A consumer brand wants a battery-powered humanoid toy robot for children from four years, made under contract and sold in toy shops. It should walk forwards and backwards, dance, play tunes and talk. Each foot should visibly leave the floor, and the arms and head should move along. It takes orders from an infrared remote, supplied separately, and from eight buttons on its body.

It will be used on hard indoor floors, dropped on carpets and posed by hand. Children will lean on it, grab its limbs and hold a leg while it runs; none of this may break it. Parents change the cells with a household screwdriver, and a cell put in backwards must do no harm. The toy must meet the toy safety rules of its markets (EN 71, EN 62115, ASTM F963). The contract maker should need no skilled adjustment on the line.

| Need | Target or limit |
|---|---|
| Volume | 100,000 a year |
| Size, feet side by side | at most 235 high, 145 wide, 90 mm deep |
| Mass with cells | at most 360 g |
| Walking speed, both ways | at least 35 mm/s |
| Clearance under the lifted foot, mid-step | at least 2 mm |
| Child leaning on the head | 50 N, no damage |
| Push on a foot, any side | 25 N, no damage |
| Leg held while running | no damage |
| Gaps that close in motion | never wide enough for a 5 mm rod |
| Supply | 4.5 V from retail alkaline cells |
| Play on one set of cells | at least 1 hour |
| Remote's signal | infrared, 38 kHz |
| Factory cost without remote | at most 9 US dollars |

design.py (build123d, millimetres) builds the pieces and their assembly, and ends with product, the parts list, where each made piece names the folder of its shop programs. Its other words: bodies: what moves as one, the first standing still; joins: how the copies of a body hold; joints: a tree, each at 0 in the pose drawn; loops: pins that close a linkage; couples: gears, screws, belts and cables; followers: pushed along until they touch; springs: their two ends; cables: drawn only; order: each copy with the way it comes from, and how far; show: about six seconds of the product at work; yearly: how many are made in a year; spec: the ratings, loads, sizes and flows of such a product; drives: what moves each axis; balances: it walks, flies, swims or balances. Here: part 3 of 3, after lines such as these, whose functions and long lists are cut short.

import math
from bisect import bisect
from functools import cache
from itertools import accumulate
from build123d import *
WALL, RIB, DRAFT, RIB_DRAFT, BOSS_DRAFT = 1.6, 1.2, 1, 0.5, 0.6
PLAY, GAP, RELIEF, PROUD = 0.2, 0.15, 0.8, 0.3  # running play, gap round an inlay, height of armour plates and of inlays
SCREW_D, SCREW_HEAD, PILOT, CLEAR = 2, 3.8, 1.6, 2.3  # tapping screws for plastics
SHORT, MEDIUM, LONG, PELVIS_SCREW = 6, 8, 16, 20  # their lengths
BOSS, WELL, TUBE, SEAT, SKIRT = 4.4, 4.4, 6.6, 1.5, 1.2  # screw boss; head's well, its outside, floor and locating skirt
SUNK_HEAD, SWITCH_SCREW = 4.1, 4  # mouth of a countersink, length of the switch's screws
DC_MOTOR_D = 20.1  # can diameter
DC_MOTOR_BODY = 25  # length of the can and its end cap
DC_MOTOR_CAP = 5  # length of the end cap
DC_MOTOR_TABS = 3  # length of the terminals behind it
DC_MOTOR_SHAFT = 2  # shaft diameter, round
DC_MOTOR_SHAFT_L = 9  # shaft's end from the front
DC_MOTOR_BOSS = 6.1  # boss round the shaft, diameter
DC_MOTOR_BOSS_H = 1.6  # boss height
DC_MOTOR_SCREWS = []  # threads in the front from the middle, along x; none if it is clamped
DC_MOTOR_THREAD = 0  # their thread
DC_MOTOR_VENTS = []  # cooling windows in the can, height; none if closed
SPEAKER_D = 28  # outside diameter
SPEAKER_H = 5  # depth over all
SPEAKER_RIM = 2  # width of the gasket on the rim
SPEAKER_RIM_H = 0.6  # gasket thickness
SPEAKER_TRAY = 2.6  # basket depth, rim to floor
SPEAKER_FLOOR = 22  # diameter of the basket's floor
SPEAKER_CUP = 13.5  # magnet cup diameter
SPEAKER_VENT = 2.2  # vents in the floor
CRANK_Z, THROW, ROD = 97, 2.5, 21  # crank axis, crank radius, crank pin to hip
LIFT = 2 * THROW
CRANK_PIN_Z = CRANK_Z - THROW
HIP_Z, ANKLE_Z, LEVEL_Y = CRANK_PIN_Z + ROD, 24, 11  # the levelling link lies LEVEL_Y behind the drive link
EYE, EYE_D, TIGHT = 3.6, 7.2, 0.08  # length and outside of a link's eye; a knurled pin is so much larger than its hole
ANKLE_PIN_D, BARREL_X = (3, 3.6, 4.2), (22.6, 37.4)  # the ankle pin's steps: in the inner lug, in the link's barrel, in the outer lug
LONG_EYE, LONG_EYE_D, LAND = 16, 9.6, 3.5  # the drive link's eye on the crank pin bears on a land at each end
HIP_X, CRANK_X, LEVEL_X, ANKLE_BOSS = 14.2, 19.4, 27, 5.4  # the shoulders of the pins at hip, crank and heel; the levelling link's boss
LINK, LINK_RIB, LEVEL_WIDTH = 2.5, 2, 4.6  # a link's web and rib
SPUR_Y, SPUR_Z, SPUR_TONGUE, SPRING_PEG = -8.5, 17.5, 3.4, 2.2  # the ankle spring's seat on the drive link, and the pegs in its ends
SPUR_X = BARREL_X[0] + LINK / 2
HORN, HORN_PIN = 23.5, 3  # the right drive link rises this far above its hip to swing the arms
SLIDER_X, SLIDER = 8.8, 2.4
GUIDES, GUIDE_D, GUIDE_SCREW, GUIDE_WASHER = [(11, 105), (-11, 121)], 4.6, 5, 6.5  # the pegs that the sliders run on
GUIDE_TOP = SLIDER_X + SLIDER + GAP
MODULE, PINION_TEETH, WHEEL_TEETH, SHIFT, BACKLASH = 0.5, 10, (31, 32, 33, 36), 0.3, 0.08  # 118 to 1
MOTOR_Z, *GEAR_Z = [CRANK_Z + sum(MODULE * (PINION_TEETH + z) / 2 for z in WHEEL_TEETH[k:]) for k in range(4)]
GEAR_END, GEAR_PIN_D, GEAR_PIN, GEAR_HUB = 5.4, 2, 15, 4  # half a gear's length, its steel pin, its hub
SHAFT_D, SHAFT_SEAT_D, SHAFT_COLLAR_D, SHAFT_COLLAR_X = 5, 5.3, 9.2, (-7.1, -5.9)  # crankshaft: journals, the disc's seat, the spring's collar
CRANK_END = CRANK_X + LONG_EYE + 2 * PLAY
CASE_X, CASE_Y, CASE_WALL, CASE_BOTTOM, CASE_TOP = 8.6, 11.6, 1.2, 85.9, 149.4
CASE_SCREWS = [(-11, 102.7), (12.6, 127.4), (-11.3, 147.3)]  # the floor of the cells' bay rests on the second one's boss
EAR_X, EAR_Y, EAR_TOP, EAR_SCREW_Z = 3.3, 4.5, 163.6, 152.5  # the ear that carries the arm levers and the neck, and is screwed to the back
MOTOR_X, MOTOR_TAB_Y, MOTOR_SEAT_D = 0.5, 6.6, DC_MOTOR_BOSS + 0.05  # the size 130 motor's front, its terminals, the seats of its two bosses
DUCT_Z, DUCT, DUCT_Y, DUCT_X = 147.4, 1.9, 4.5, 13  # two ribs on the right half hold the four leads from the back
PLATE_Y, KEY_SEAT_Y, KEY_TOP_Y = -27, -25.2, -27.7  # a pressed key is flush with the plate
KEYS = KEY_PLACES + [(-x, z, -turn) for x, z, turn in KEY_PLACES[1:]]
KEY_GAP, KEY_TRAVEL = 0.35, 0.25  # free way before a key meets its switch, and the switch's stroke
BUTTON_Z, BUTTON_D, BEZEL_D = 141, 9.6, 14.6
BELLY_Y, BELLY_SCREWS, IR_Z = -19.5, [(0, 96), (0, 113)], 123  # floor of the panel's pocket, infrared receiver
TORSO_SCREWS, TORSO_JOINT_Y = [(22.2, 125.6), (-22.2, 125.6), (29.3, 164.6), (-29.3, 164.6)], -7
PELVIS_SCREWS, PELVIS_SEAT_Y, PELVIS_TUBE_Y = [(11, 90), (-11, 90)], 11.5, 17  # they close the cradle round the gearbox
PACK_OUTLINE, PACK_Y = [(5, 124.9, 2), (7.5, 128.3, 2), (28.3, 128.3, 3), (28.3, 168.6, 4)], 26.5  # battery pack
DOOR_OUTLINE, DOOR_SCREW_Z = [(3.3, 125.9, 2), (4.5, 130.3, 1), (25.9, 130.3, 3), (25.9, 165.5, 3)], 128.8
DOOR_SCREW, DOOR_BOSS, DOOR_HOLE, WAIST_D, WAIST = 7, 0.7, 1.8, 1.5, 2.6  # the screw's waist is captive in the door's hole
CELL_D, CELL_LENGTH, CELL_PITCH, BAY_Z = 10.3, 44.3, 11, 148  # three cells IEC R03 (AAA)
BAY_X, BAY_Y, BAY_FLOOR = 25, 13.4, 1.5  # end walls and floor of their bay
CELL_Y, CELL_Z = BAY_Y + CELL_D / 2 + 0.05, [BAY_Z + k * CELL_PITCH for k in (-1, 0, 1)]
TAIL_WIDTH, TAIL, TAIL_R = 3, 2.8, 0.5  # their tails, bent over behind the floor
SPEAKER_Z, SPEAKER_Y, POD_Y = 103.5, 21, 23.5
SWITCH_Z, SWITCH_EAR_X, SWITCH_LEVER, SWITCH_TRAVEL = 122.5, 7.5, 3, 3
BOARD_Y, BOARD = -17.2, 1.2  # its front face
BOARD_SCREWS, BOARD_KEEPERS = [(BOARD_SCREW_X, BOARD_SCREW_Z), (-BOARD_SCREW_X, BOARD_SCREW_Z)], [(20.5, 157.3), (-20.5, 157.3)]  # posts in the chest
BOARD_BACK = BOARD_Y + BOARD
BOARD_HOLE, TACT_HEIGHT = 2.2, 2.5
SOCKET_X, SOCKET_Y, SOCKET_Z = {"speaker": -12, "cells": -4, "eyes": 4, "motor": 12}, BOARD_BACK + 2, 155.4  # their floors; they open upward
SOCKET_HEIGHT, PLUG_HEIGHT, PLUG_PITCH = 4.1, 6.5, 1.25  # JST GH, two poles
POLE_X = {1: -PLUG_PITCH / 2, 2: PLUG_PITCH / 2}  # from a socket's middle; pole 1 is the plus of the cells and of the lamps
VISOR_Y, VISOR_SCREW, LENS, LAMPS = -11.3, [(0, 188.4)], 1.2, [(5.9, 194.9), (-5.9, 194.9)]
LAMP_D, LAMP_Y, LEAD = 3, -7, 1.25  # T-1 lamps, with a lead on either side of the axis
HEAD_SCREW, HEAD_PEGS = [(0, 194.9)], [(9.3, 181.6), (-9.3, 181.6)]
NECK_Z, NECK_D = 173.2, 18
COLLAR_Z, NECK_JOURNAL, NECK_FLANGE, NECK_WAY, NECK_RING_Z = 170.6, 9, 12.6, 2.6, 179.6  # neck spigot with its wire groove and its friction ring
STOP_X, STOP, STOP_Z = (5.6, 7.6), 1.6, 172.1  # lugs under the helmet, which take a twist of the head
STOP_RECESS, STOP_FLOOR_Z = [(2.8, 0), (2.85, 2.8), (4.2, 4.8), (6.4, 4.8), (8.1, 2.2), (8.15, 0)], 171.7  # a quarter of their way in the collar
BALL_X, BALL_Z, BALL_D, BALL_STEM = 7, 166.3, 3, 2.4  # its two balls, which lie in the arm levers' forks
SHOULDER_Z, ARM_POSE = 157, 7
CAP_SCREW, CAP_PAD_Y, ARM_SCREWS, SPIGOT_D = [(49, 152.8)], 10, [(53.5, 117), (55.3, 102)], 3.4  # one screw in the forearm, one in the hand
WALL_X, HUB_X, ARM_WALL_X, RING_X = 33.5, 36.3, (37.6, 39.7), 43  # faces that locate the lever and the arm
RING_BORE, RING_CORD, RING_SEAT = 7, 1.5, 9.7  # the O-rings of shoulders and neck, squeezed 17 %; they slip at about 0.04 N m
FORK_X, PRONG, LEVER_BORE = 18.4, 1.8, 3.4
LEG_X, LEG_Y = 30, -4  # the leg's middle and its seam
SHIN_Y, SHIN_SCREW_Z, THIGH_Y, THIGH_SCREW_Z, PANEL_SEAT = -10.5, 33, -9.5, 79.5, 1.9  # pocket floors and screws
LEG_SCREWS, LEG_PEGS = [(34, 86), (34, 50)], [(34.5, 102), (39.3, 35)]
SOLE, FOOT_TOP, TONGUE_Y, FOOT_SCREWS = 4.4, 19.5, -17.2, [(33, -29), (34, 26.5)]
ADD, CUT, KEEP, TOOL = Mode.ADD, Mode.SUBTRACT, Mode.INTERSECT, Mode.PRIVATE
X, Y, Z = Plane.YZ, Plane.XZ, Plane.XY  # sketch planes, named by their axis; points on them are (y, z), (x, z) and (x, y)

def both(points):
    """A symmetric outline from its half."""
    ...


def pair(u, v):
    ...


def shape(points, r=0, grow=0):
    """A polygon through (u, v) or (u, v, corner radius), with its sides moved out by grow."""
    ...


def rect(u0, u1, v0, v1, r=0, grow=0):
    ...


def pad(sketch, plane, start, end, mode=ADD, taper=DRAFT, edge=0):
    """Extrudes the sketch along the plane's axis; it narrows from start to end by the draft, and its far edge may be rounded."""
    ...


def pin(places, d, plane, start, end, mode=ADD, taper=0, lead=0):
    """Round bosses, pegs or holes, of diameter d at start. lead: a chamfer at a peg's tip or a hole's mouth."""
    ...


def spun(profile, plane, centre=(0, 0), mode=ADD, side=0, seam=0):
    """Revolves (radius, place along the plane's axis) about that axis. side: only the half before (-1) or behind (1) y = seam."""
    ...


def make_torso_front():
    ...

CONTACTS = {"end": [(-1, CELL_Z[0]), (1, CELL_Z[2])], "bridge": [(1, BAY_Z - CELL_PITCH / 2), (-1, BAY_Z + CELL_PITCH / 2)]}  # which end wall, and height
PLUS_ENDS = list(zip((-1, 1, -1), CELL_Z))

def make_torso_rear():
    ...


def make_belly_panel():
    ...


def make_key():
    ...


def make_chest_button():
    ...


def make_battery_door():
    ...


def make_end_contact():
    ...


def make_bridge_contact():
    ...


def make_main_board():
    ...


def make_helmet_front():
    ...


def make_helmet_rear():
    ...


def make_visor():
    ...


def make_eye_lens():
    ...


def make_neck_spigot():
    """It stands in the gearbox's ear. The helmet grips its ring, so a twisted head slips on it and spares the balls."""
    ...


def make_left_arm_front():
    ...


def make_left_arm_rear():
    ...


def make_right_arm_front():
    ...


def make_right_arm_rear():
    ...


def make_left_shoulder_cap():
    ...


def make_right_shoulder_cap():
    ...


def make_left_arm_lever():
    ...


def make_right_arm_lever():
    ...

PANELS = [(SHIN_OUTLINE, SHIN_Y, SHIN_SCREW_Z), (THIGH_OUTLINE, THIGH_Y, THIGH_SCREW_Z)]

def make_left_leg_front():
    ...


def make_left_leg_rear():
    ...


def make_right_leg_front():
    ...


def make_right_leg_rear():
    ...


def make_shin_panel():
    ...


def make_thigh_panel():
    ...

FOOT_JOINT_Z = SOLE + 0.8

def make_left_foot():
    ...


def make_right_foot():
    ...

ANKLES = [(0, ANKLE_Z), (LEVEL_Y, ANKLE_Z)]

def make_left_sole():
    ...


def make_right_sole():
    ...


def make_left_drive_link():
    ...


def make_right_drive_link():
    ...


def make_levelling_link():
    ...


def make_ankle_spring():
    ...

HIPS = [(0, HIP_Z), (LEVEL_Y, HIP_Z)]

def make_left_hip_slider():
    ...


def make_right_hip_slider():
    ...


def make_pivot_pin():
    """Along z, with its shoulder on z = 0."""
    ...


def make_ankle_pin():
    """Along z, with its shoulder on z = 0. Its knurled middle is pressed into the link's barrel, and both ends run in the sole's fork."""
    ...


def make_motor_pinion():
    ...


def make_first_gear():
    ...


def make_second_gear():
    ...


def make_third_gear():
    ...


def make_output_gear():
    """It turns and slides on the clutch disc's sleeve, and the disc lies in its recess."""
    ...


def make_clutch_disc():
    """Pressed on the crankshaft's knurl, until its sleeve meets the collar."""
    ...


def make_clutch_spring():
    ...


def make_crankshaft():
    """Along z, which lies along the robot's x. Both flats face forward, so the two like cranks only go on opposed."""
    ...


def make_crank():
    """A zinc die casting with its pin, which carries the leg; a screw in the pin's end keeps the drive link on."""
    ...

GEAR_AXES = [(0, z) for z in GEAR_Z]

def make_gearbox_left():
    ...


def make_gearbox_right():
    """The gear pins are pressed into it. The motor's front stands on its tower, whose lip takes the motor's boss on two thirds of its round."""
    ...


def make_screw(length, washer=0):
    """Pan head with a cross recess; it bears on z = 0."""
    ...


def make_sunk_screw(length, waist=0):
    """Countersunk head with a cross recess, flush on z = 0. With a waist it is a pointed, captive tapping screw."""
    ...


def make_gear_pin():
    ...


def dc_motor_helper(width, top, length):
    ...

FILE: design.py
def make_dc_motor_motor():
    top = Align.CENTER, Align.CENTER, Align.MAX
    with BuildPart() as motor:
        add(dc_motor_helper(DC_MOTOR_D, 0, DC_MOTOR_BODY - DC_MOTOR_CAP))
        fillet(motor.faces().sort_by(Axis.Z)[-1].edges(), 0.9)  # the can is drawn from sheet
        add(dc_motor_helper(DC_MOTOR_D - 1, DC_MOTOR_CAP - DC_MOTOR_BODY, DC_MOTOR_CAP))  # plastic end cap
        Cylinder(DC_MOTOR_BOSS / 2, DC_MOTOR_BOSS_H, align=(Align.CENTER, Align.CENTER, Align.MIN))
        Cylinder(DC_MOTOR_SHAFT / 2 + 0.02, 2 * DC_MOTOR_BOSS_H + 2, mode=Mode.SUBTRACT)
        with Locations((0, 0, -DC_MOTOR_BODY)):
            Cylinder(DC_MOTOR_BOSS / 2, DC_MOTOR_TABS / 2, align=top)  # rear bearing
        with Locations((-DC_MOTOR_D * 0.33, 0, -DC_MOTOR_BODY), (DC_MOTOR_D * 0.33, 0, -DC_MOTOR_BODY)):
            Box(0.4, DC_MOTOR_D * 0.1, DC_MOTOR_TABS, align=top)  # terminals
        for x in DC_MOTOR_SCREWS:
            with Locations((x, 0, 0)):
                Cylinder(DC_MOTOR_THREAD / 2, 6, mode=Mode.SUBTRACT)
        for high in DC_MOTOR_VENTS:
            with Locations((0, DC_MOTOR_D / 2, -high), (0, -DC_MOTOR_D / 2, -high)):
                Box(DC_MOTOR_D * 0.35, 4, high, mode=Mode.SUBTRACT)
    return motor.part


def make_dc_motor_shaft():
    with BuildPart() as shaft:
        with Locations((0, 0, -DC_MOTOR_BOSS_H - 0.9)):
            Cylinder(DC_MOTOR_SHAFT / 2, DC_MOTOR_SHAFT_L + DC_MOTOR_BOSS_H + 0.9, align=(Align.CENTER, Align.CENTER, Align.MIN))
        chamfer(shaft.edges().group_by(Axis.Z)[-1], 0.2)
    return shaft.part


def make_cell():
    r = CELL_D / 2
    with BuildPart() as cell:
        spun([(0, 0), (r - 0.4, 0), (r, 0.5), (r, CELL_LENGTH - 1.7), (r - 0.4, CELL_LENGTH - 1.2), (1.85, CELL_LENGTH - 1.2),
              (1.85, CELL_LENGTH), (0, CELL_LENGTH)], Z)
    return cell.part


def make_friction_ring():
    with BuildPart() as ring:
        Torus((RING_BORE + RING_CORD) / 2, RING_CORD / 2)
    return ring.part


def make_eye_lamp():
    r = LAMP_D / 2
    with BuildPart() as lamp:
        spun([(0, 0), (1.9, 0), (1.9, 1), (r, 1), (r, 5.16, r - 0.01), (0, 5.16)], Z)
        pad(Sketch([rect(x - 0.25, x + 0.25, -0.25, 0.25) for x in (LEAD, -LEAD)]), Z, 0, -4, taper=0)
    return lamp.part


def make_speaker_basket():
    a, b, g = SPEAKER_D / 2 - SPEAKER_RIM - 0.8, SPEAKER_FLOOR / 2, -SPEAKER_RIM_H
    with BuildPart() as basket:
        with BuildSketch(Plane.XZ):  # 0.5 mm sheet, pressed to a tray with a flat rim
            with BuildLine():
                Polyline((0, -SPEAKER_TRAY), (b, -SPEAKER_TRAY), (a, g), (SPEAKER_D / 2, g), (SPEAKER_D / 2, g - 0.5), (a + 0.5, g - 0.5), (b + 0.4, -SPEAKER_TRAY - 0.5), (0, -SPEAKER_TRAY - 0.5), close=True)
            make_face()
        revolve(axis=Axis.Z)
        with PolarLocations((SPEAKER_CUP + SPEAKER_FLOOR) / 4, 6):
            Cylinder(SPEAKER_VENT / 2, 100, mode=Mode.SUBTRACT)
        with Locations((0, 0, -SPEAKER_H)):
            Cylinder(SPEAKER_CUP / 2, SPEAKER_H - SPEAKER_TRAY, align=(Align.CENTER, Align.CENTER, Align.MIN))  # the magnet in its cup
        fillet(basket.edges().group_by(Axis.Z)[0], 0.5)
    return basket.part


def make_speaker_cone():
    a, g, c = SPEAKER_D / 2 - SPEAKER_RIM, -SPEAKER_RIM_H, SPEAKER_CUP * 0.36
    roll, low = 0.07 * SPEAKER_D, -SPEAKER_TRAY + 0.6
    with BuildPart() as cone:
        with BuildSketch(Plane.XZ):  # rim, roll, cone and dome: one curve drawn twice, 0.25 mm apart
            with BuildLine():
                for up in (0, 0.25):
                    Line((a - 0.02, g + up), (a - 0.8, g + up))
                    ThreePointArc((a - 0.8, g + up), (a - 0.8 - roll / 2, g + up + 0.1 * roll), (a - 0.8 - roll, g + up))
                    Line((a - 0.8 - roll, g + up), (c, low + up))
                    ThreePointArc((c, low + up), (c / 2, low + up + 0.19 * c), (0, low + up + 0.25 * c))
                Line((a - 0.02, g), (a - 0.02, g + 0.25))
                Line((0, low + 0.25 * c), (0, low + 0.25 * c + 0.25))
            make_face()
        revolve(axis=Axis.Z)
    return cone.part


def make_speaker_gasket():
    with BuildPart() as gasket:
        Cylinder(SPEAKER_D / 2, SPEAKER_RIM_H, align=(Align.CENTER, Align.CENTER, Align.MAX))
        Cylinder(SPEAKER_D / 2 - SPEAKER_RIM, SPEAKER_RIM_H, align=(Align.CENTER, Align.CENTER, Align.MAX), mode=Mode.SUBTRACT)
    return gasket.part


def make_speaker_terminals():
    wide = (SPEAKER_FLOOR - SPEAKER_CUP) / 2 - 0.6
    with BuildPart() as terminals:
        with Locations((0, -(SPEAKER_FLOOR + SPEAKER_CUP) / 4, -SPEAKER_TRAY - 0.5)):
            Box(SPEAKER_CUP * 0.38, wide, 0.6, align=(Align.CENTER, Align.CENTER, Align.MAX))
        with Locations((-SPEAKER_CUP * 0.1, -(SPEAKER_FLOOR + SPEAKER_CUP) / 4, -SPEAKER_TRAY - 1.1), (SPEAKER_CUP * 0.1, -(SPEAKER_FLOOR + SPEAKER_CUP) / 4, -SPEAKER_TRAY - 1.1)):
            Cylinder(min(wide, SPEAKER_CUP * 0.2) * 0.4, 0.2, align=(Align.CENTER, Align.CENTER, Align.MAX))  # solder
    return terminals.part


def make_power_switch():
    """Its ear plate's face on z = 0, the body toward -z."""
    with BuildPart() as switch:
        pad(rect(-9.75, 9.75, -2.85, 2.85, 1.5), Z, 0, -0.5, taper=0)
        pad(rect(-5.5, 5.5, -2.85, 2.85), Z, -0.5, -5.5, taper=0)
        pin(pair(SWITCH_EAR_X, 0), 3, Z, -0.5, -2)
        pin(pair(SWITCH_EAR_X, 0), SCREW_D, Z, 0, -2, CUT)
        pad(rect(-(SWITCH_LEVER + SWITCH_TRAVEL) / 2, (SWITCH_LEVER + SWITCH_TRAVEL) / 2, -SWITCH_LEVER / 2 - 0.05, SWITCH_LEVER / 2 + 0.05), Z, 0, -3, CUT, 0)
        pad(Sketch([rect(x - 0.4, x + 0.4, -0.2, 0.2) for x in (-3, 0, 3)]), Z, -5.5, -7.5, taper=0)
    return switch.part


def make_power_switch_lever():
    with BuildPart() as lever:
        pad(Pos(-SWITCH_TRAVEL / 2, 0) * rect(-SWITCH_LEVER / 2, SWITCH_LEVER / 2, -SWITCH_LEVER / 2, SWITCH_LEVER / 2), Z, -2.95, 4, taper=0, edge=0.3)
    return lever.part


def make_key_switch():
    with BuildPart() as switch:
        pad(rect(-2.1, 2.1, -1.6, 1.6), Z, 0, 1.6, taper=0)
        pad(Sketch([rect(-2.4, 2.4, y - 0.3, y + 0.3) for y in (1.1, -1.1)]), Z, 0, 0.2, taper=0)
        pin([(0, 0)], 2.3, Z, 1.6, 1 - KEY_TRAVEL, CUT)
    return switch.part


def make_key_switch_button():
    with BuildPart() as button:
        pin([(0, 0)], 2.2, Z, 1, TACT_HEIGHT, lead=0.15)
    return button.part


def plug_outline(grow=0):
    """Keyed by a rib on one side."""
    return shape(both([(1.9, -1.2), (1.9, 1), (0.6, 1), (0.6, 1.5)]), grow=grow)


def make_socket():
    with BuildPart() as socket:
        pad(rect(-2.9, 2.9, -2, 2.2), Z, 0, SOCKET_HEIGHT, taper=0)
        pad(plug_outline(-0.02), Z, SOCKET_HEIGHT, 1, CUT, 0)
    return socket.part


def make_plug():
    with BuildPart() as plug:
        pad(plug_outline(), Z, 1, PLUG_HEIGHT, taper=0)
        pad(rect(-2.3, 2.3, -1.4, 1.6), Z, PLUG_HEIGHT - 1, PLUG_HEIGHT, taper=0)
    return plug.part


# ---------------------------------------------------------------- assembly
def facing(point, way, across=None):
    """The place of a part whose own z points that way."""
    return Plane(point, x_dir=across, z_dir=way).location


def from_behind(places, y):
    return [facing((x, y, z), (0, 1, 0), (1, 0, 0)) for x, z in places]


def from_side(places, x, s):
    return [facing((s * x, y, z), (s, 0, 0), (0, 1, 0)) for y, z in places]


def both_sides(places, left, right):
    """The places on the left limb, then their mirror images on the right one."""
    return [left * p for p in places(1)] + [right * p for p in places(-1)]


def swung(angle):
    return Pos(0, 0, SHOULDER_Z) * Rot(angle, 0, 0) * Pos(0, 0, -SHOULDER_Z)


def flipped(places, s):
    return [(s * x, v) for x, v in places]


HERE, RAISED, TURNED = Location(), Pos(0, 0, LIFT), Rot(0, 0, 180)
LEFT_ARM, RIGHT_ARM = swung(ARM_POSE), swung(-ARM_POSE)
KEY_SPOTS = [*KEYS, (0, BUTTON_Z, 0)]

if __name__ == "__main__":
    key, cell, lamp, ring, crank, pivot, gear_pin = make_key(), make_cell(), make_eye_lamp(), make_friction_ring(), make_crank(), make_pivot_pin(), make_gear_pin()
    short, medium, long, pelvis_screw, ankle_spring = make_screw(SHORT), make_screw(MEDIUM), make_screw(LONG), make_screw(PELVIS_SCREW), make_ankle_spring()
    guide_screw, switch_screw, ankle_pin = make_screw(GUIDE_SCREW, GUIDE_WASHER), make_sunk_screw(SWITCH_SCREW), make_ankle_pin()
    key_switch, key_button, socket, plug = make_key_switch(), make_key_switch_button(), make_socket(), make_plug()
    end_contact, bridge, leveller, shin, thigh = make_end_contact(), make_bridge_contact(), make_levelling_link(), make_shin_panel(), make_thigh_panel()
    contact_place = lambda s, z: Pos(s * BAY_X, BAY_Y, z) * Rot(0, 90 - 90 * s, 0)

    switch_places = [facing((x, BOARD_Y, z), (0, -1, 0), (1, 0, 0)) * Rot(0, 0, turn) for x, z, turn in KEY_SPOTS]
    socket_places = [Pos(x, SOCKET_Y, SOCKET_Z) for x in SOCKET_X.values()]
    power_place, speaker_place = from_behind([(0, SWITCH_Z)], POD_Y - WALL)[0], from_behind([(0, SPEAKER_Z)], SPEAKER_Y)[0]
    motor_place = facing((MOTOR_X, 0, MOTOR_Z), (-1, 0, 0), (0, 1, 0))
    assembly = Compound(children=[
        HERE * make_torso_front(),  # Torso front-1
        HERE * make_torso_rear(),  # Torso rear-1
        *[p * medium for p in from_behind(TORSO_SCREWS, TORSO_JOINT_Y + SEAT)],  # Torso screw
        *[p * pelvis_screw for p in from_behind(PELVIS_SCREWS, PELVIS_SEAT_Y)],  # Pelvis screw
        HERE * make_belly_panel(),  # Belly panel-1
        *[p * short for p in from_behind(BELLY_SCREWS, BELLY_Y + SEAT)],  # Belly screw
        *[Pos(x, 0, z) * Rot(0, -turn, 0) * key for x, z, turn in KEYS],  # Key
        Pos(0, 0, BUTTON_Z) * make_chest_button(),  # Chest button-1
        facing((0, BOARD_BACK, 0), (0, -1, 0), (1, 0, 0)) * make_main_board(),  # Main board-1
        *[facing((x, BOARD_Y, z), (0, -1, 0)) * short for x, z in BOARD_SCREWS],  # Board screw
        *[p * key_switch for p in switch_places],  # Key switch
        *[p * key_button for p in switch_places],  # Key switch button
        *[p * socket for p in socket_places],  # Socket
        *[p * plug for p in socket_places],  # Plug
        speaker_place * make_speaker_basket(),  # Speaker basket-1
        speaker_place * make_speaker_cone(),  # Speaker cone-1
        speaker_place * make_speaker_gasket(),  # Speaker gasket-1
        speaker_place * make_speaker_terminals(),  # Speaker terminals-1
        power_place * make_power_switch(),  # Power switch-1
        power_place * make_power_switch_lever(),  # Power switch lever-1
        *[p * switch_screw for p in from_behind(pair(SWITCH_EAR_X, SWITCH_Z), POD_Y)],  # Switch screw
        *[contact_place(s, z) * end_contact for s, z in CONTACTS["end"]],  # End contact
        *[contact_place(s, z) * bridge for s, z in CONTACTS["bridge"]],  # Bridge contact
        *[facing((-s * CELL_LENGTH / 2, CELL_Y, z), (s, 0, 0)) * cell for s, z in PLUS_ENDS],  # Cell
        HERE * make_battery_door(),  # Battery door-1
        from_behind([(0, DOOR_SCREW_Z)], PACK_Y)[0] * make_sunk_screw(DOOR_SCREW, WAIST),  # Door screw-1
        HERE * make_gearbox_left(),  # Gearbox left-1
        HERE * make_gearbox_right(),  # Gearbox right-1
        *[p * long for p in from_side(CASE_SCREWS, CASE_X, -1)],  # Gearbox screw
        facing((0, -EAR_Y, EAR_SCREW_Z), (0, -1, 0)) * long,  # Ear screw-1
        motor_place * make_dc_motor_motor(),  # Motor-1
        motor_place * make_dc_motor_shaft(),  # Motor shaft-1
        Pos(0, 0, MOTOR_Z) * make_motor_pinion(),  # Motor pinion-1
        *[p * gear_pin for p in from_side(GEAR_AXES, -GEAR_PIN / 2, 1)],  # Gear pin
        Pos(0, 0, GEAR_Z[0]) * make_first_gear(),  # First gear-1
        Pos(0, 0, GEAR_Z[1]) * make_second_gear(),  # Second gear-1
        Pos(0, 0, GEAR_Z[2]) * make_third_gear(),  # Third gear-1
        Pos(0, 0, CRANK_Z) * make_output_gear(),  # Output gear-1
        Pos(0, 0, CRANK_Z) * make_clutch_disc(),  # Clutch disc-1
        from_side([(0, CRANK_Z)], SHAFT_COLLAR_X[1], 1)[0] * make_clutch_spring(),  # Clutch spring-1
        from_side([(0, CRANK_Z)], 0, 1)[0] * make_crankshaft(),  # Crankshaft-1
        *[Pos(0, 0, CRANK_Z) * Rot(0, turn, 0) * crank for turn in (0, 180)],  # Crank
        HERE * make_left_hip_slider(),  # Left hip slider-1
        RAISED * make_right_hip_slider(),  # Right hip slider-1
        *[p * guide_screw for s in (1, -1) for p in from_side(GUIDES, GUIDE_TOP, s)],  # Guide screw
        HERE * make_left_drive_link(),  # Left drive link-1
        RAISED * make_right_drive_link(),  # Right drive link-1
        *[Pos(0, LEVEL_Y, 0) * p * leveller for p in (HERE, RAISED * TURNED)],  # Levelling link
        *[p * guide_screw for p in both_sides(lambda s: from_side([(0, CRANK_PIN_Z)], CRANK_END, s), HERE, RAISED)],  # Crank screw
        *[p * pivot for p in both_sides(lambda s: from_side(HIPS, HIP_X, s), HERE, RAISED)],  # Hip pin
        *[p * ankle_pin for p in both_sides(lambda s: from_side(ANKLES[:1], BARREL_X[1], s), HERE, RAISED)],  # Ankle pin
        *[p * pivot for p in both_sides(lambda s: from_side(ANKLES[1:], LEVEL_X, s), HERE, RAISED)],  # Levelling pin
        *[p * ankle_spring for p in both_sides(lambda s: [Pos(s * SPUR_X, SPUR_Y, SOLE)], HERE, RAISED)],  # Ankle spring
        HERE * make_left_leg_front(),  # Left leg front-1
        HERE * make_left_leg_rear(),  # Left leg rear-1
        RAISED * make_right_leg_front(),  # Right leg front-1
        RAISED * make_right_leg_rear(),  # Right leg rear-1
        *[p * medium for p in both_sides(lambda s: from_behind(flipped(LEG_SCREWS, s), LINK_RIB / 2 + SEAT), HERE, RAISED)],  # Leg screw
        *[p * shin for p in (HERE, RAISED * Pos(-2 * LEG_X, 0, 0))],  # Shin panel
        *[p * thigh for p in (HERE, RAISED * Pos(-2 * LEG_X, 0, 0))],  # Thigh panel
        *[p * short for p in both_sides(lambda s: [from_behind([(s * LEG_X, z)], floor + PANEL_SEAT)[0] for _, floor, z in PANELS], HERE, RAISED)],  # Panel screw
        HERE * make_left_foot(),  # Left foot-1
        HERE * make_left_sole(),  # Left sole-1
        RAISED * make_right_foot(),  # Right foot-1
        RAISED * make_right_sole(),  # Right sole-1
        *[p * medium for p in both_sides(lambda s: [facing((x, y, FOOT_JOINT_Z - SEAT), (0, 0, -1)) for x, y in flipped(FOOT_SCREWS, s)], HERE, RAISED)],  # Sole screw
        Pos(0, 0, SHOULDER_Z) * make_left_arm_lever(),  # Left arm lever-1
        Pos(0, 0, SHOULDER_Z) * make_right_arm_lever(),  # Right arm lever-1
        *[p * ring for p in (*(from_side([(0, SHOULDER_Z)], RING_X, s)[0] for s in (1, -1)), Pos(0, 0, NECK_RING_Z))],  # Friction ring
        LEFT_ARM * make_left_arm_front(),  # Left arm front-1
        LEFT_ARM * make_left_arm_rear(),  # Left arm rear-1
        LEFT_ARM * make_left_shoulder_cap(),  # Left shoulder cap-1
        RIGHT_ARM * make_right_arm_front(),  # Right arm front-1
        RIGHT_ARM * make_right_arm_rear(),  # Right arm rear-1
        RIGHT_ARM * make_right_shoulder_cap(),  # Right shoulder cap-1
        *[p * medium for p in both_sides(lambda s: from_behind(flipped(ARM_SCREWS, s), SKIRT + PLAY + SEAT), LEFT_ARM, RIGHT_ARM)],  # Arm screw
        *[p * long for p in both_sides(lambda s: from_behind(flipped(CAP_SCREW, s), CAP_PAD_Y + SEAT), LEFT_ARM, RIGHT_ARM)],  # Shoulder screw
        HERE * make_neck_spigot(),  # Neck spigot-1
        HERE * make_helmet_front(),  # Helmet front-1
        HERE * make_helmet_rear(),  # Helmet rear-1
        from_behind(HEAD_SCREW, SKIRT + PLAY + SEAT)[0] * medium,  # Helmet screw-1
        HERE * make_visor(),  # Visor-1
        HERE * make_eye_lens(),  # Eye lens-1
        from_behind(VISOR_SCREW, VISOR_Y + SEAT)[0] * short,  # Visor screw-1
        *[facing((x, LAMP_Y + 1, z), (0, -1, 0), (0, 0, 1)) * lamp for x, z in LAMPS],  # Eye lamp
    ])


# ---------------------------------------------------------------- product
def made(name, material="ABS", finish="white plastic", folder=None, **more):
    return {name: {"folder": folder or name.lower().replace(" ", "_"), "material": material, "finish": finish, **more}}


def bought(name, what, material, finish, grams, **more):
    return {name: {"bought": what, "material": material, "finish": finish, "grams": grams, **more}}


def thread(pitch, start, end):
    return {"male": True, "d": SCREW_D, "pitch": pitch, "from": [0, 0, -start], "to": [0, 0, -end]}


def copies(name, *numbers):
    return [f"{name}-{n}" for n in numbers]


def put(names, way=None, travel=20, **more):
    return {"put": [names] if isinstance(names, str) else list(names), **({"from": way, "travel": travel} if way else {}), **more}


def hinge(name, on, moves, at, axis=(1, 0, 0), **more):
    return {"name": name, "type": "hinge", "on": on, "moves": moves, "at": at, "axis": axis, **more}


def slide(name, on, moves, at, axis, travel, **more):
    return {"name": name, "type": "slide", "on": on, "moves": moves, "at": at, "axis": axis, "range": travel, **more}


def cable(colour, *points):
    """28 AWG through (x, y, z), on the torso unless a body is named first. A point may end in the cable's direction."""
    spots = [p if isinstance(p[0], str) else ("torso", *p) for p in points]
    ways = [tuple((Vector(b[1:4]) - Vector(a[1:4])).normalized()) for a, b in zip(spots[:1] + spots, spots[1:] + spots[-1:])]
    return {"d": 0.8, "finish": f"{colour} plastic", "through": [[spot[0], spot[1:4], (*spot, way)[4]] for spot, way in zip(spots, ways)]}


def bow(socket, pole):
    """The way of a lead out of its plug, over and down behind it."""
    x, z, r = SOCKET_X[socket] + POLE_X[pole], SOCKET_Z + PLUG_HEIGHT, BOW_R[pole]
    return [(x, SOCKET_Y, z, UP), (x, SOCKET_Y + r, z + r, BACK), (x, SOCKET_Y + 2 * r, z, DOWN)]


def duct(across, pole):
    """The way of a lead between the ribs on the gearbox, from the front; there are two abreast, and pole 2 lies over pole 1."""
    x, z = -CASE_X - 1.5 - 1.5 * across, DUCT_Z + 0.9 * (pole - 1.5)
    return [(x, SOCKET_Y + 2 * BOW_R[pole], DUCT_Z + 4.5, DOWN), (x, -DUCT_Y, z, BACK), (x, DUCT_Y, z, BACK)]


FRONT, BACK, UP, DOWN, LEFT, RIGHT = (0, -1, 0), (0, 1, 0), (0, 0, 1), (0, 0, -1), (1, 0, 0), (-1, 0, 0)
SIDES = [("Left", "left", 1, 1, 0), ("Right", "right", -1, 2, LIFT)]  # names, side, number of the copy, lift
STRIDE = math.degrees(math.asin(THROW / ROD))
ARM_SWING = math.degrees(math.atan(HORN * THROW / ROD / (SHOULDER_Z - HIP_Z - THROW - HORN)))
NECK_TURN = math.degrees(math.asin((BALL_Z - SHOULDER_Z) * math.tan(math.radians(ARM_SWING)) / BALL_X))
HEAD_TURN = math.floor(math.degrees(math.asin(STOP_RECESS[2][1] / math.hypot(STOP_X[1], STOP)) - math.atan(STOP / STOP_X[1])))
KEY_NAMES = [*copies("Key", *range(1, len(KEYS) + 1)), "Chest button-1"]
ACETAL, MOTOR, SPEAKER = "acetal (POM)", "small brushed DC motor 130, 6 V, 12500 rpm, knurled shaft", "small loudspeaker 28 x 5, 8 ohm, 0.5 W"
POWER, TACT = "slide switch SPDT with ears, 1 A 6 V", "tactile switch 4.2 x 3.2 x 2.5, surface mount, 1.6 N"

pieces = {}
for name in ("Torso front", "Torso rear", "Battery door", "Helmet front", "Helmet rear", "Chest button",
             *(f"{side} {part}" for side in ("Left", "Right") for part in ("arm front", "arm rear", "shoulder cap", "leg front", "leg rear", "foot", "sole"))):
    pieces |= made(name)
for name in ("Key", "Shin panel", "Thigh panel", "Gearbox left", "Gearbox right"):
    pieces |= made(name, finish="black plastic")
for name in ("Motor pinion", "Second gear", "Output gear", "Neck spigot", "Levelling link", "Left drive link", "Right drive link",
             "Left hip slider", "Right hip slider"):
    pieces |= made(name, ACETAL)
for name in ("First gear", "Third gear", "Clutch disc"):  # nylon runs on acetal at every mesh and in the clutch
    pieces |= made(name, "PA6", "ivory plastic")
for name in ("Left arm lever", "Right arm lever"):
    pieces |= made(name, ACETAL, "dark grey plastic")
for name, folder in (("Ankle pin", "ankle_pin"), ("Hip pin", "pivot_pin"), ("Levelling pin", "pivot_pin")):
    pieces |= made(name, "cold-heading steel C10C", "nickel", folder)
for name in ("End contact", "Bridge contact"):
    pieces |= made(name, "phosphor bronze", "nickel", flexible=True, set=True)
for length, names in ((SHORT, ("Belly", "Board", "Panel", "Visor")), (MEDIUM, ("Torso", "Leg", "Sole", "Arm", "Helmet")),
                      (LONG, ("Gearbox", "Ear", "Shoulder")), (PELVIS_SCREW, ("Pelvis",))):
    pieces |= {f"{name} screw": {"bought": f"TAPPING {SCREW_D}x{length}"} for name in names}
pieces |= {
    **made("Visor", "PC", "black plastic"), **made("Belly panel", "PC", "black plastic"), **made("Eye lens", "PC", "translucent white plastic"),
    **made("Crankshaft", "cold-heading steel C10C", "zinc steel"), **made("Clutch spring", "spring steel", "steel"), **made("Main board", "FR4", "green"),
    **made("Crank", "zinc", "zinc"), **made("Ankle spring", "spring steel", "steel"),
    **bought("Crank screw", "washer-head thread-forming screw M2 x 5", "steel", "zinc steel", 0.3, threads=[thread(-0.4, 0, GUIDE_SCREW)]),
    **bought("Switch screw", "countersunk screw M2 x 4, cross recess", "steel", "zinc steel", 0.12, threads=[thread(0.4, 1.1, SWITCH_SCREW)]),
    **bought("Door screw", "captive countersunk tapping screw 2 x 7", "steel", "zinc steel", 0.16, threads=[thread(-0.9, WAIST, DOOR_SCREW)]),
    "Gear pin": {"bought": f"ISO2338 {GEAR_PIN_D}x{GEAR_PIN}"}, "Cell": {"bought": "CELL AAA"},
    "Eye lamp": {"bought": "LED 3"}, "Friction ring": {"bought": f"ORING {RING_BORE}x{RING_CORD}"},
    **bought("Guide screw", "washer-head tapping screw 2 x 5", "steel", "zinc steel", 0.3, threads=[thread(-0.9, 0, GUIDE_SCREW)]),
    **bought("Motor", MOTOR, "steel", "zinc steel", 16.6), **bought("Motor shaft", MOTOR, "steel", "steel", 0.27),
    **bought("Speaker basket", SPEAKER, "zinc steel", "zinc steel", 5.2),
    **bought("Speaker cone", SPEAKER, "paper or polyester film", "black", 0.16, flexible=True),
    **bought("Speaker gasket", SPEAKER, "grey board", "grey", 0.08), **bought("Speaker terminals", SPEAKER, "epoxy board with solder pads", "green", 0.03),
    **bought("Power switch", POWER, "zinc steel", "zinc steel", 1,
             threads=[{"male": False, "d": 2, "pitch": 0.4, "from": [x, 0, 0], "to": [x, 0, -2]} for x in (SWITCH_EAR_X, -SWITCH_EAR_X)]),
    **bought("Power switch lever", POWER, "pom", "black plastic", 0.1),
    **bought("Key switch", TACT, "pa6", "zinc steel", 0.06), **bought("Key switch button", TACT, "pom", "black plastic", 0.01),
    **bought("Socket", "JST GH header, 2 poles, side entry, 1 A", "pa6", "ivory plastic", 0.1),
    **bought("Plug", "JST GH plug, 2 poles, crimped, 1 A", "pa6", "ivory plastic", 0.08),
}

bodies = {
    "torso": ["Torso front-1", "Torso rear-1"],
    "crank": ["Crankshaft-1", "Output gear-1", "Clutch disc-1", "Clutch spring-1", *copies("Crank", 1, 2), *copies("Crank screw", 1, 2)],
    "third gear": ["Third gear-1"], "second gear": ["Second gear-1"], "first gear": ["First gear-1"], "rotor": ["Motor shaft-1", "Motor pinion-1"],
    "neck": ["Neck spigot-1", "Friction ring-3"],
    "head": ["Helmet front-1", "Helmet rear-1", "Helmet screw-1", "Visor-1", "Eye lens-1", "Visor screw-1", *copies("Eye lamp", 1, 2)],
    "power lever": ["Power switch lever-1"],
}
joints = [
    hinge("crank", "torso", "crank", (0, 0, CRANK_Z)),
    *(hinge(name, "torso", name, (0, 0, z)) for name, z in zip(("rotor", "first gear", "second gear", "third gear"), (MOTOR_Z, *GEAR_Z))),
    hinge("neck", "torso", "neck", (0, 0, NECK_Z), UP, range=[-NECK_TURN, NECK_TURN]),
    hinge("head by hand", "neck", "head", (0, 0, NECK_RING_Z), UP, range=[-HEAD_TURN, HEAD_TURN], holds_by=["Friction ring-3", "Helmet front-1"]),
    slide("power", "torso", "power lever", (0, POD_Y, SWITCH_Z), LEFT, [0, SWITCH_TRAVEL]),
]
joins = [
    *([c, "Gearbox right-1", "press"] for c in copies("Gear pin", 1, 2, 3)), ["Clutch disc-1", "Crankshaft-1", "press"],
    ["Motor pinion-1", "Motor shaft-1", "press"], ["Speaker gasket-1", "Torso rear-1", "glue"],
    *([c, "Helmet front-1", "glue"] for c in copies("Eye lamp", 1, 2)),
    *([c, "Torso rear-1", "stake"] for c in copies("End contact", 1, 2) + copies("Bridge contact", 1, 2)),
    *(j for n in range(1, len(SOCKET_X) + 1) for j in ([f"Socket-{n}", "Main board-1", "solder"], [f"Plug-{n}", f"Socket-{n}", "press"])),
]
loops = [{"between": ["right lever", "right leg"], "type": "slot", "at": (-FORK_X - LINK / 2, 0, HIP_Z + HORN + LIFT), "axis": LEFT, "along": UP}]
followers, springs, leg_steps, arm_steps = [], [], [], []

for n, (key_name, (x, z, _)) in enumerate(zip(KEY_NAMES, KEY_SPOTS), 1):
    bodies |= {f"key {n}": [key_name], f"key button {n}": [f"Key switch button-{n}"]}
    joints += [slide(f"key {n}", "torso", f"key {n}", (x, KEY_SEAT_Y, z), BACK, [0, KEY_GAP + KEY_TRAVEL]),
               slide(f"key button {n}", "torso", f"key button {n}", (x, BOARD_Y - TACT_HEIGHT, z), BACK, [0, KEY_TRAVEL])]
    followers.append({"joint": f"key button {n}", "between": [f"Key switch button-{n}", key_name], "toward": -1})
    joins.append([f"Key switch-{n}", "Main board-1", "solder"])

for Side, side, s, n, lift in SIDES:
    two, out = (2 * n - 1, 2 * n), (s, 0, 0)
    drive, leveller_name, slider = f"{Side} drive link-1", f"Levelling link-{n}", f"{Side} hip slider-1"
    bodies |= {
        f"{side} slider": [slider, *copies("Hip pin", *two)],
        f"{side} leg": [drive, f"{Side} leg front-1", f"{Side} leg rear-1", f"Shin panel-{n}", f"Thigh panel-{n}", f"Ankle pin-{n}",
                        *copies("Leg screw", *two), *copies("Panel screw", *two)],
        f"{side} leveller": [leveller_name, f"Levelling pin-{n}"],
        f"{side} foot": [f"{Side} sole-1", f"{Side} foot-1", f"Ankle spring-{n}", *copies("Sole screw", *two)],
        f"{side} lever": [f"{Side} arm lever-1", f"Friction ring-{n}"],
        f"{side} arm": [f"{Side} arm front-1", f"{Side} arm rear-1", f"{Side} shoulder cap-1", *copies("Arm screw", *two), f"Shoulder screw-{n}"],
    }
    joints += [
        slide(f"{side} hip lift", "torso", f"{side} slider", (s * SLIDER_X, 0, HIP_Z + lift), UP, [-lift, LIFT - lift]),
        hinge(f"{side} hip", f"{side} slider", f"{side} leg", (s * (HIP_X + EYE / 2), 0, HIP_Z + lift), range=[-STRIDE, STRIDE]),
        hinge(f"{side} leveller", f"{side} slider", f"{side} leveller", (s * (HIP_X + EYE / 2), LEVEL_Y, HIP_Z + lift), range=[-STRIDE, STRIDE]),
        hinge(f"{side} ankle", f"{side} leg", f"{side} foot", (s * sum(BARREL_X) / 2, 0, ANKLE_Z + lift), range=[-STRIDE, STRIDE]),
        hinge(f"{side} shoulder", "torso", f"{side} lever", (s * WALL_X, 0, SHOULDER_Z), range=[-ARM_SWING, ARM_SWING]),
        hinge(f"{side} arm by hand", f"{side} lever", f"{side} arm", (s * RING_X, 0, SHOULDER_Z), holds_by=[f"Friction ring-{n}", f"{Side} arm front-1"]),
    ]
    loops += [
        {"between": [f"{side} leg", "crank"], "at": (s * (CRANK_X + LONG_EYE / 2), 0, CRANK_PIN_Z + lift), "axis": LEFT},
        {"between": [f"{side} foot", f"{side} leveller"], "at": (s * (LEVEL_X + EYE / 2), LEVEL_Y, ANKLE_Z + lift), "axis": LEFT},
        {"between": [f"{side} lever", "neck"], "type": "slot", "at": (s * BALL_X, 0, BALL_Z), "axis": (s * BALL_X, 0, BALL_Z - SHOULDER_Z),
         "along": (s * (BALL_Z - SHOULDER_Z), 0, -BALL_X)},
    ]
    springs.append({"copy": f"Ankle spring-{n}", "from": [f"{side} foot", (s * SPUR_X, SPUR_Y, SOLE + lift)], "to": [f"{side} leg", (s * SPUR_X, SPUR_Y, SPUR_Z + lift)]})
    joins += [[f"Crank-{n}", "Crankshaft-1", "press"], *([c, slider, "press"] for c in copies("Hip pin", *two)),
              [f"Ankle pin-{n}", drive, "press"], [f"Levelling pin-{n}", leveller_name, "press"]]
    leg_steps += [
        put(slider, out), put(copies("Guide screw", *two), out), put([drive, leveller_name], out, 25),
        put([f"Crank screw-{n}", *copies("Hip pin", *two)], out, 30),
        {"group": f"{side} leg front", "steps": [put(f"{Side} leg front-1"), put([f"Shin panel-{n}", f"Thigh panel-{n}"], FRONT),
                                                 put(copies("Panel screw", *two), BACK)]},
        put(f"@{side} leg front", FRONT, 30),
        {"group": f"{side} foot", "steps": [put(f"{Side} foot-1"), put(f"{Side} sole-1", DOWN, 35), put(copies("Sole screw", *two), DOWN),
                                            put(f"Ankle spring-{n}", UP, 30)]},
        put(f"@{side} foot", DOWN, 35), put([f"Ankle pin-{n}", f"Levelling pin-{n}"], out, 35), put(f"{Side} leg rear-1", BACK, 45),
        put(copies("Leg screw", *two), BACK, 35),
    ]
    behind = (0, math.cos(math.radians(ARM_POSE)), s * math.sin(math.radians(ARM_POSE)))
    arm_steps += [
        {"group": f"{side} lever", "steps": [put(f"{Side} arm lever-1"), put(f"Friction ring-{n}", out)]},
        {"group": f"{side} arm", "steps": [put(f"{Side} arm front-1"), put(f"@{side} lever", behind, 25),
                                           put(f"{Side} arm rear-1", behind, 25), put(copies("Arm screw", *two), behind),
                                           put(f"{Side} shoulder cap-1", out, 30), put(f"Shoulder screw-{n}", behind, 25)]},
        put(f"@{side} arm", out, 50),
    ]

ALL_KEYS, ALL_SOCKETS = range(1, len(KEY_SPOTS) + 1), range(1, len(SOCKET_X) + 1)
order = [
    put("Gearbox right-1"), put(copies("Gear pin", 1, 2, 3), LEFT), put("First gear-1", LEFT), put("Second gear-1", LEFT),
    {"group": "clutch", "steps": [put("Crankshaft-1"), put("Clutch spring-1", LEFT, 30), put("Output gear-1", LEFT, 25), put("Clutch disc-1", LEFT, 30)]},
    put("@clutch", LEFT, 35), put("Third gear-1", LEFT),
    {"group": "motor", "steps": [put(["Motor-1", "Motor shaft-1"]), put("Motor pinion-1", RIGHT)]},
    put("@motor", LEFT, 25), put("Gearbox left-1", LEFT, 35), put(copies("Gearbox screw", 1, 2, 3), RIGHT, 25),
    put("Crank-1", LEFT), put("Crank-2", RIGHT),
    *leg_steps, *arm_steps,
    {"group": "neck", "steps": [put("Neck spigot-1"), put("Friction ring-3", UP)]},
    {"group": "head", "steps": [put("Helmet front-1"), put("Eye lens-1", FRONT), put("Visor-1", FRONT), put("Visor screw-1", BACK),
                                put(copies("Eye lamp", 1, 2), BACK),
                                put("@neck", BACK), put("Helmet rear-1", BACK, 25), put("Helmet screw-1", BACK, 30)]},
    put("@head", UP),
    {"group": "back", "steps": [put("Torso rear-1"), put(copies("End contact", 1, 2) + copies("Bridge contact", 1, 2), BACK),
                                put([f"Speaker {part}-1" for part in ("basket", "cone", "gasket", "terminals")], FRONT, 35),
                                put(["Power switch-1", "Power switch lever-1"], FRONT, 40), put(copies("Switch screw", 1, 2), BACK)]},
    put("@back", BACK, 50), put("Ear screw-1", FRONT, 30),
    {"group": "board", "steps": [put("Main board-1"), *(put([f"Key switch-{n}", f"Key switch button-{n}"], FRONT) for n in ALL_KEYS),
                                 put(copies("Socket", *ALL_SOCKETS), BACK)]},
    # All leads are plugged in and laid while the front is open. No wire goes to the chest, which lies face down with its keys as the body is lowered on it.
    put("@board", FRONT, 30), put(copies("Board screw", 1, 2), FRONT), put(copies("Plug", *ALL_SOCKETS), UP, 6),
    {"group": "chest", "steps": [put("Torso front-1"), put("Belly panel-1", FRONT), put(copies("Belly screw", 1, 2), BACK, 30), put(KEY_NAMES, BACK, 35)]},
    put("@chest", FRONT, 50), put(copies("Torso screw", 1, 2, 3, 4) + copies("Pelvis screw", 1, 2), BACK, 45),
    put(copies("Cell", 1, 2, 3), BACK),
    put("Battery door-1", (0, 0.3, -1), 8, turn={"at": (0, PACK_Y, DOOR_OUTLINE[-1][1]), "axis": LEFT, "angle": 20}),
    put("Door screw-1", BACK),
]

# Where the wires are soldered on
BOW_R = {1: 2.7, 2: 3.15}
LAMP_WIRES = [("white", 1, -1), ("grey", 2, 1)]  # colour, pole, side
TAIL_X, TAIL_Y = BAY_X - TAIL, BAY_Y - BAY_FLOOR - 0.6
MOTOR_TAB_X, LEAD_Y = MOTOR_X + DC_MOTOR_BODY + 2.4, LAMP_Y + 4.5
(LAMP_X, LAMP_Z), SWITCH_PIN_Y, PAD_Y = LAMPS[0], POD_Y - WALL - 6.8, SPEAKER_Y - 4.1

product = {
    "name": "Walking toy robot",
    "yearly": 100000,
    "balances": True,
    "pieces": pieces,
    "bodies": bodies,
    "joins": joins,
    "joints": joints,
    "loops": loops,
    "followers": followers,
    "springs": springs,
    "couples": [{"follows": follows, "drive": drive, "ratio": -wheel / PINION_TEETH, "between": between} for wheel, follows, drive, between in zip(
        reversed(WHEEL_TEETH), ("third gear", "second gear", "first gear", "rotor"), ("crank", "third gear", "second gear", "first gear"),
        (["Third gear-1", "Output gear-1"], ["Second gear-1", "Third gear-1"], ["First gear-1", "Second gear-1"], ["Motor pinion-1", "First gear-1"]))],
    # The motor gets 4.2 V behind the H-bridge, and gives 0.5 mN m at 7,000 rpm; through 118 to 1 at 66 % that is 0.039 N m at 59 rpm. Walking takes
    # 0.025 N m at most, with the ankle springs' friction, and the clutch limits the peak. The greased steel crankshaft runs in the case at 0.015 m/s.
    "drives": [{"joint": "crank", "by": ["Motor-1", "Motor shaft-1"], "rated": 0.039, "peak": 0.06, "speed": 355, "brake": False}],
    # One rail: 4.5 V from three AAA cells, 0.45 A walking and talking, 0.95 A as the motor starts. Plus runs through the power switch (the only hard stop; it
    # cuts the drive) to pole 1 of J1, the polarity guard Q9 and the resettable fuse F1; minus runs to pole 2. The H-bridge Q3 to Q8 (1.5 A) feeds the motor
    # (0.75 A at most) through J2. Q1 feeds the speaker through J3, and Q2 the two eye lamps through J4 and the neck. The infrared receiver U2 and the eight
    # keys are inputs of the voice controller U1. There is no brake, encoder or fan. Wires are 28 AWG (1.4 A), plugs 1 A.
    "cables": [
        cable("red", (-TAIL_X, TAIL_Y, CELL_Z[0]), (-20.5, 10, 134), (-18, 10.2, 130.4), (-16.6, 13.5, 129.3), (-13, 18, 129.2), (-7.5, 18.2, 127.6),
              (-4.2, 16.1, 125.6), (-3, SWITCH_PIN_Y, SWITCH_Z + 0.5)),
        cable("red", *bow("cells", 1), *duct(0, 1), (-10.4, 8.6, 142.5, DOWN), (-11, 8.8, 132.6, DOWN), (-11.2, 12, 129.4, BACK), (-10.6, 15, 129.4),
              (-7.5, 16.9, 129.2), (-2.5, 16.2, 127.4), (0, SWITCH_PIN_Y, SWITCH_Z + 0.5)),
        cable("black", *bow("cells", 2), *duct(0, 2), (-9, 8.6, 151.5), (-3.5, 9, 156.7), (4, 9, 159), (16, 9, 159), (TAIL_X, TAIL_Y, CELL_Z[2])),
        cable("blue", *bow("motor", 1), (13.5, -7, 154.5), (17, -2, 150.8), (20, 4, 150.8), (25.7, 6, 151), (28.5, MOTOR_TAB_Y, 147),
              (MOTOR_TAB_X, MOTOR_TAB_Y, MOTOR_Z + 1)),
        cable("orange", *bow("motor", 2), (17, -7.4, 154.5), (23.5, -6.4, 151.6), (28.2, -6.4, 149), (28.5, -MOTOR_TAB_Y, 145),
              (MOTOR_TAB_X, -MOTOR_TAB_Y, MOTOR_Z + 1)),
        *(cable(colour, *bow("speaker", pole), *duct(1, pole), (-13 + 0.5 * side, 8.4 + 0.5 * side, 142.5, DOWN), (-13.6 + 0.5 * side, 8.8, 132.4, DOWN),
                (-13.6 + 0.5 * side, 12, 129, BACK), (-13.6 + 0.5 * side, 16, 128), (-13 + 0.5 * side, 18.2, 124), (-10 + 0.4 * side, 18.3, 118.4 + 0.4 * side),
                (-4.5 + side, 17, 116.6 + 0.5 * side), (1.3 * side, PAD_Y, SPEAKER_Z + 9))
          for colour, pole, side in (("yellow", 1, -1), ("green", 2, 1))),
        *(cable(colour, *bow("eyes", pole)[:2], (1.6 + 0.6 * side, -6.8, 165.6), ("neck", 0.6 * side, -1.7, 167.8), ("neck", 0.6 * side, -1, 175),
                ("neck", 0.6 * side, -1, 180.5), ("neck", 0.7 * side, -1, 183), ("head", 3.6 * side, -1, 187.3),
                ("head", LAMP_X * side, -0.7, LAMP_Z + LEAD * side - 2.8), ("head", LAMP_X * side, LEAD_Y, LAMP_Z + LEAD * side))
          for colour, pole, side in LAMP_WIRES),
        *(cable(colour, ("head", LAMP_X, LEAD_Y, LAMP_Z + LEAD * side), ("head", 0, LEAD_Y, LAMP_Z + 3.6 * side),
                ("head", -LAMP_X, LEAD_Y, LAMP_Z + LEAD * side))
          for colour, _, side in LAMP_WIRES),
    ],
    "order": order,
    "show": [
        {"move": {"key 8": KEY_GAP + KEY_TRAVEL}, "seconds": 0.2}, {"move": {"key 8": 0}, "light": True, "seconds": 0.3},
        {"move": {"crank": 720}, "light": True, "seconds": 2.1, "steady": True},
        {"move": {"crank": 360}, "light": True, "seconds": 1.1, "steady": True},
        {"move": {"left arm by hand": -100, "right arm by hand": -60, "head by hand": 20}, "light": True, "seconds": 1.2},
        {"move": {"left arm by hand": 0, "right arm by hand": 0, "head by hand": 0}, "light": True, "seconds": 1.2},
    ],
    # Its loads: a child leans on the head or pushes a leg at the ankle, and a held leg makes the clutch slip.
    "spec": {"size": [130, 80, 210], "grams": 275, "volts": 4.5,
             "loads": [{"on": "Helmet front-1", "newtons": 50, "way": DOWN, "at": (0, -1, 209)},
                       {"on": "Left drive link-1", "newtons": 25, "way": BACK, "at": (LEG_X, 0, ANKLE_Z)}, {"joint": "crank", "newton_metres": 0.09}]},
}
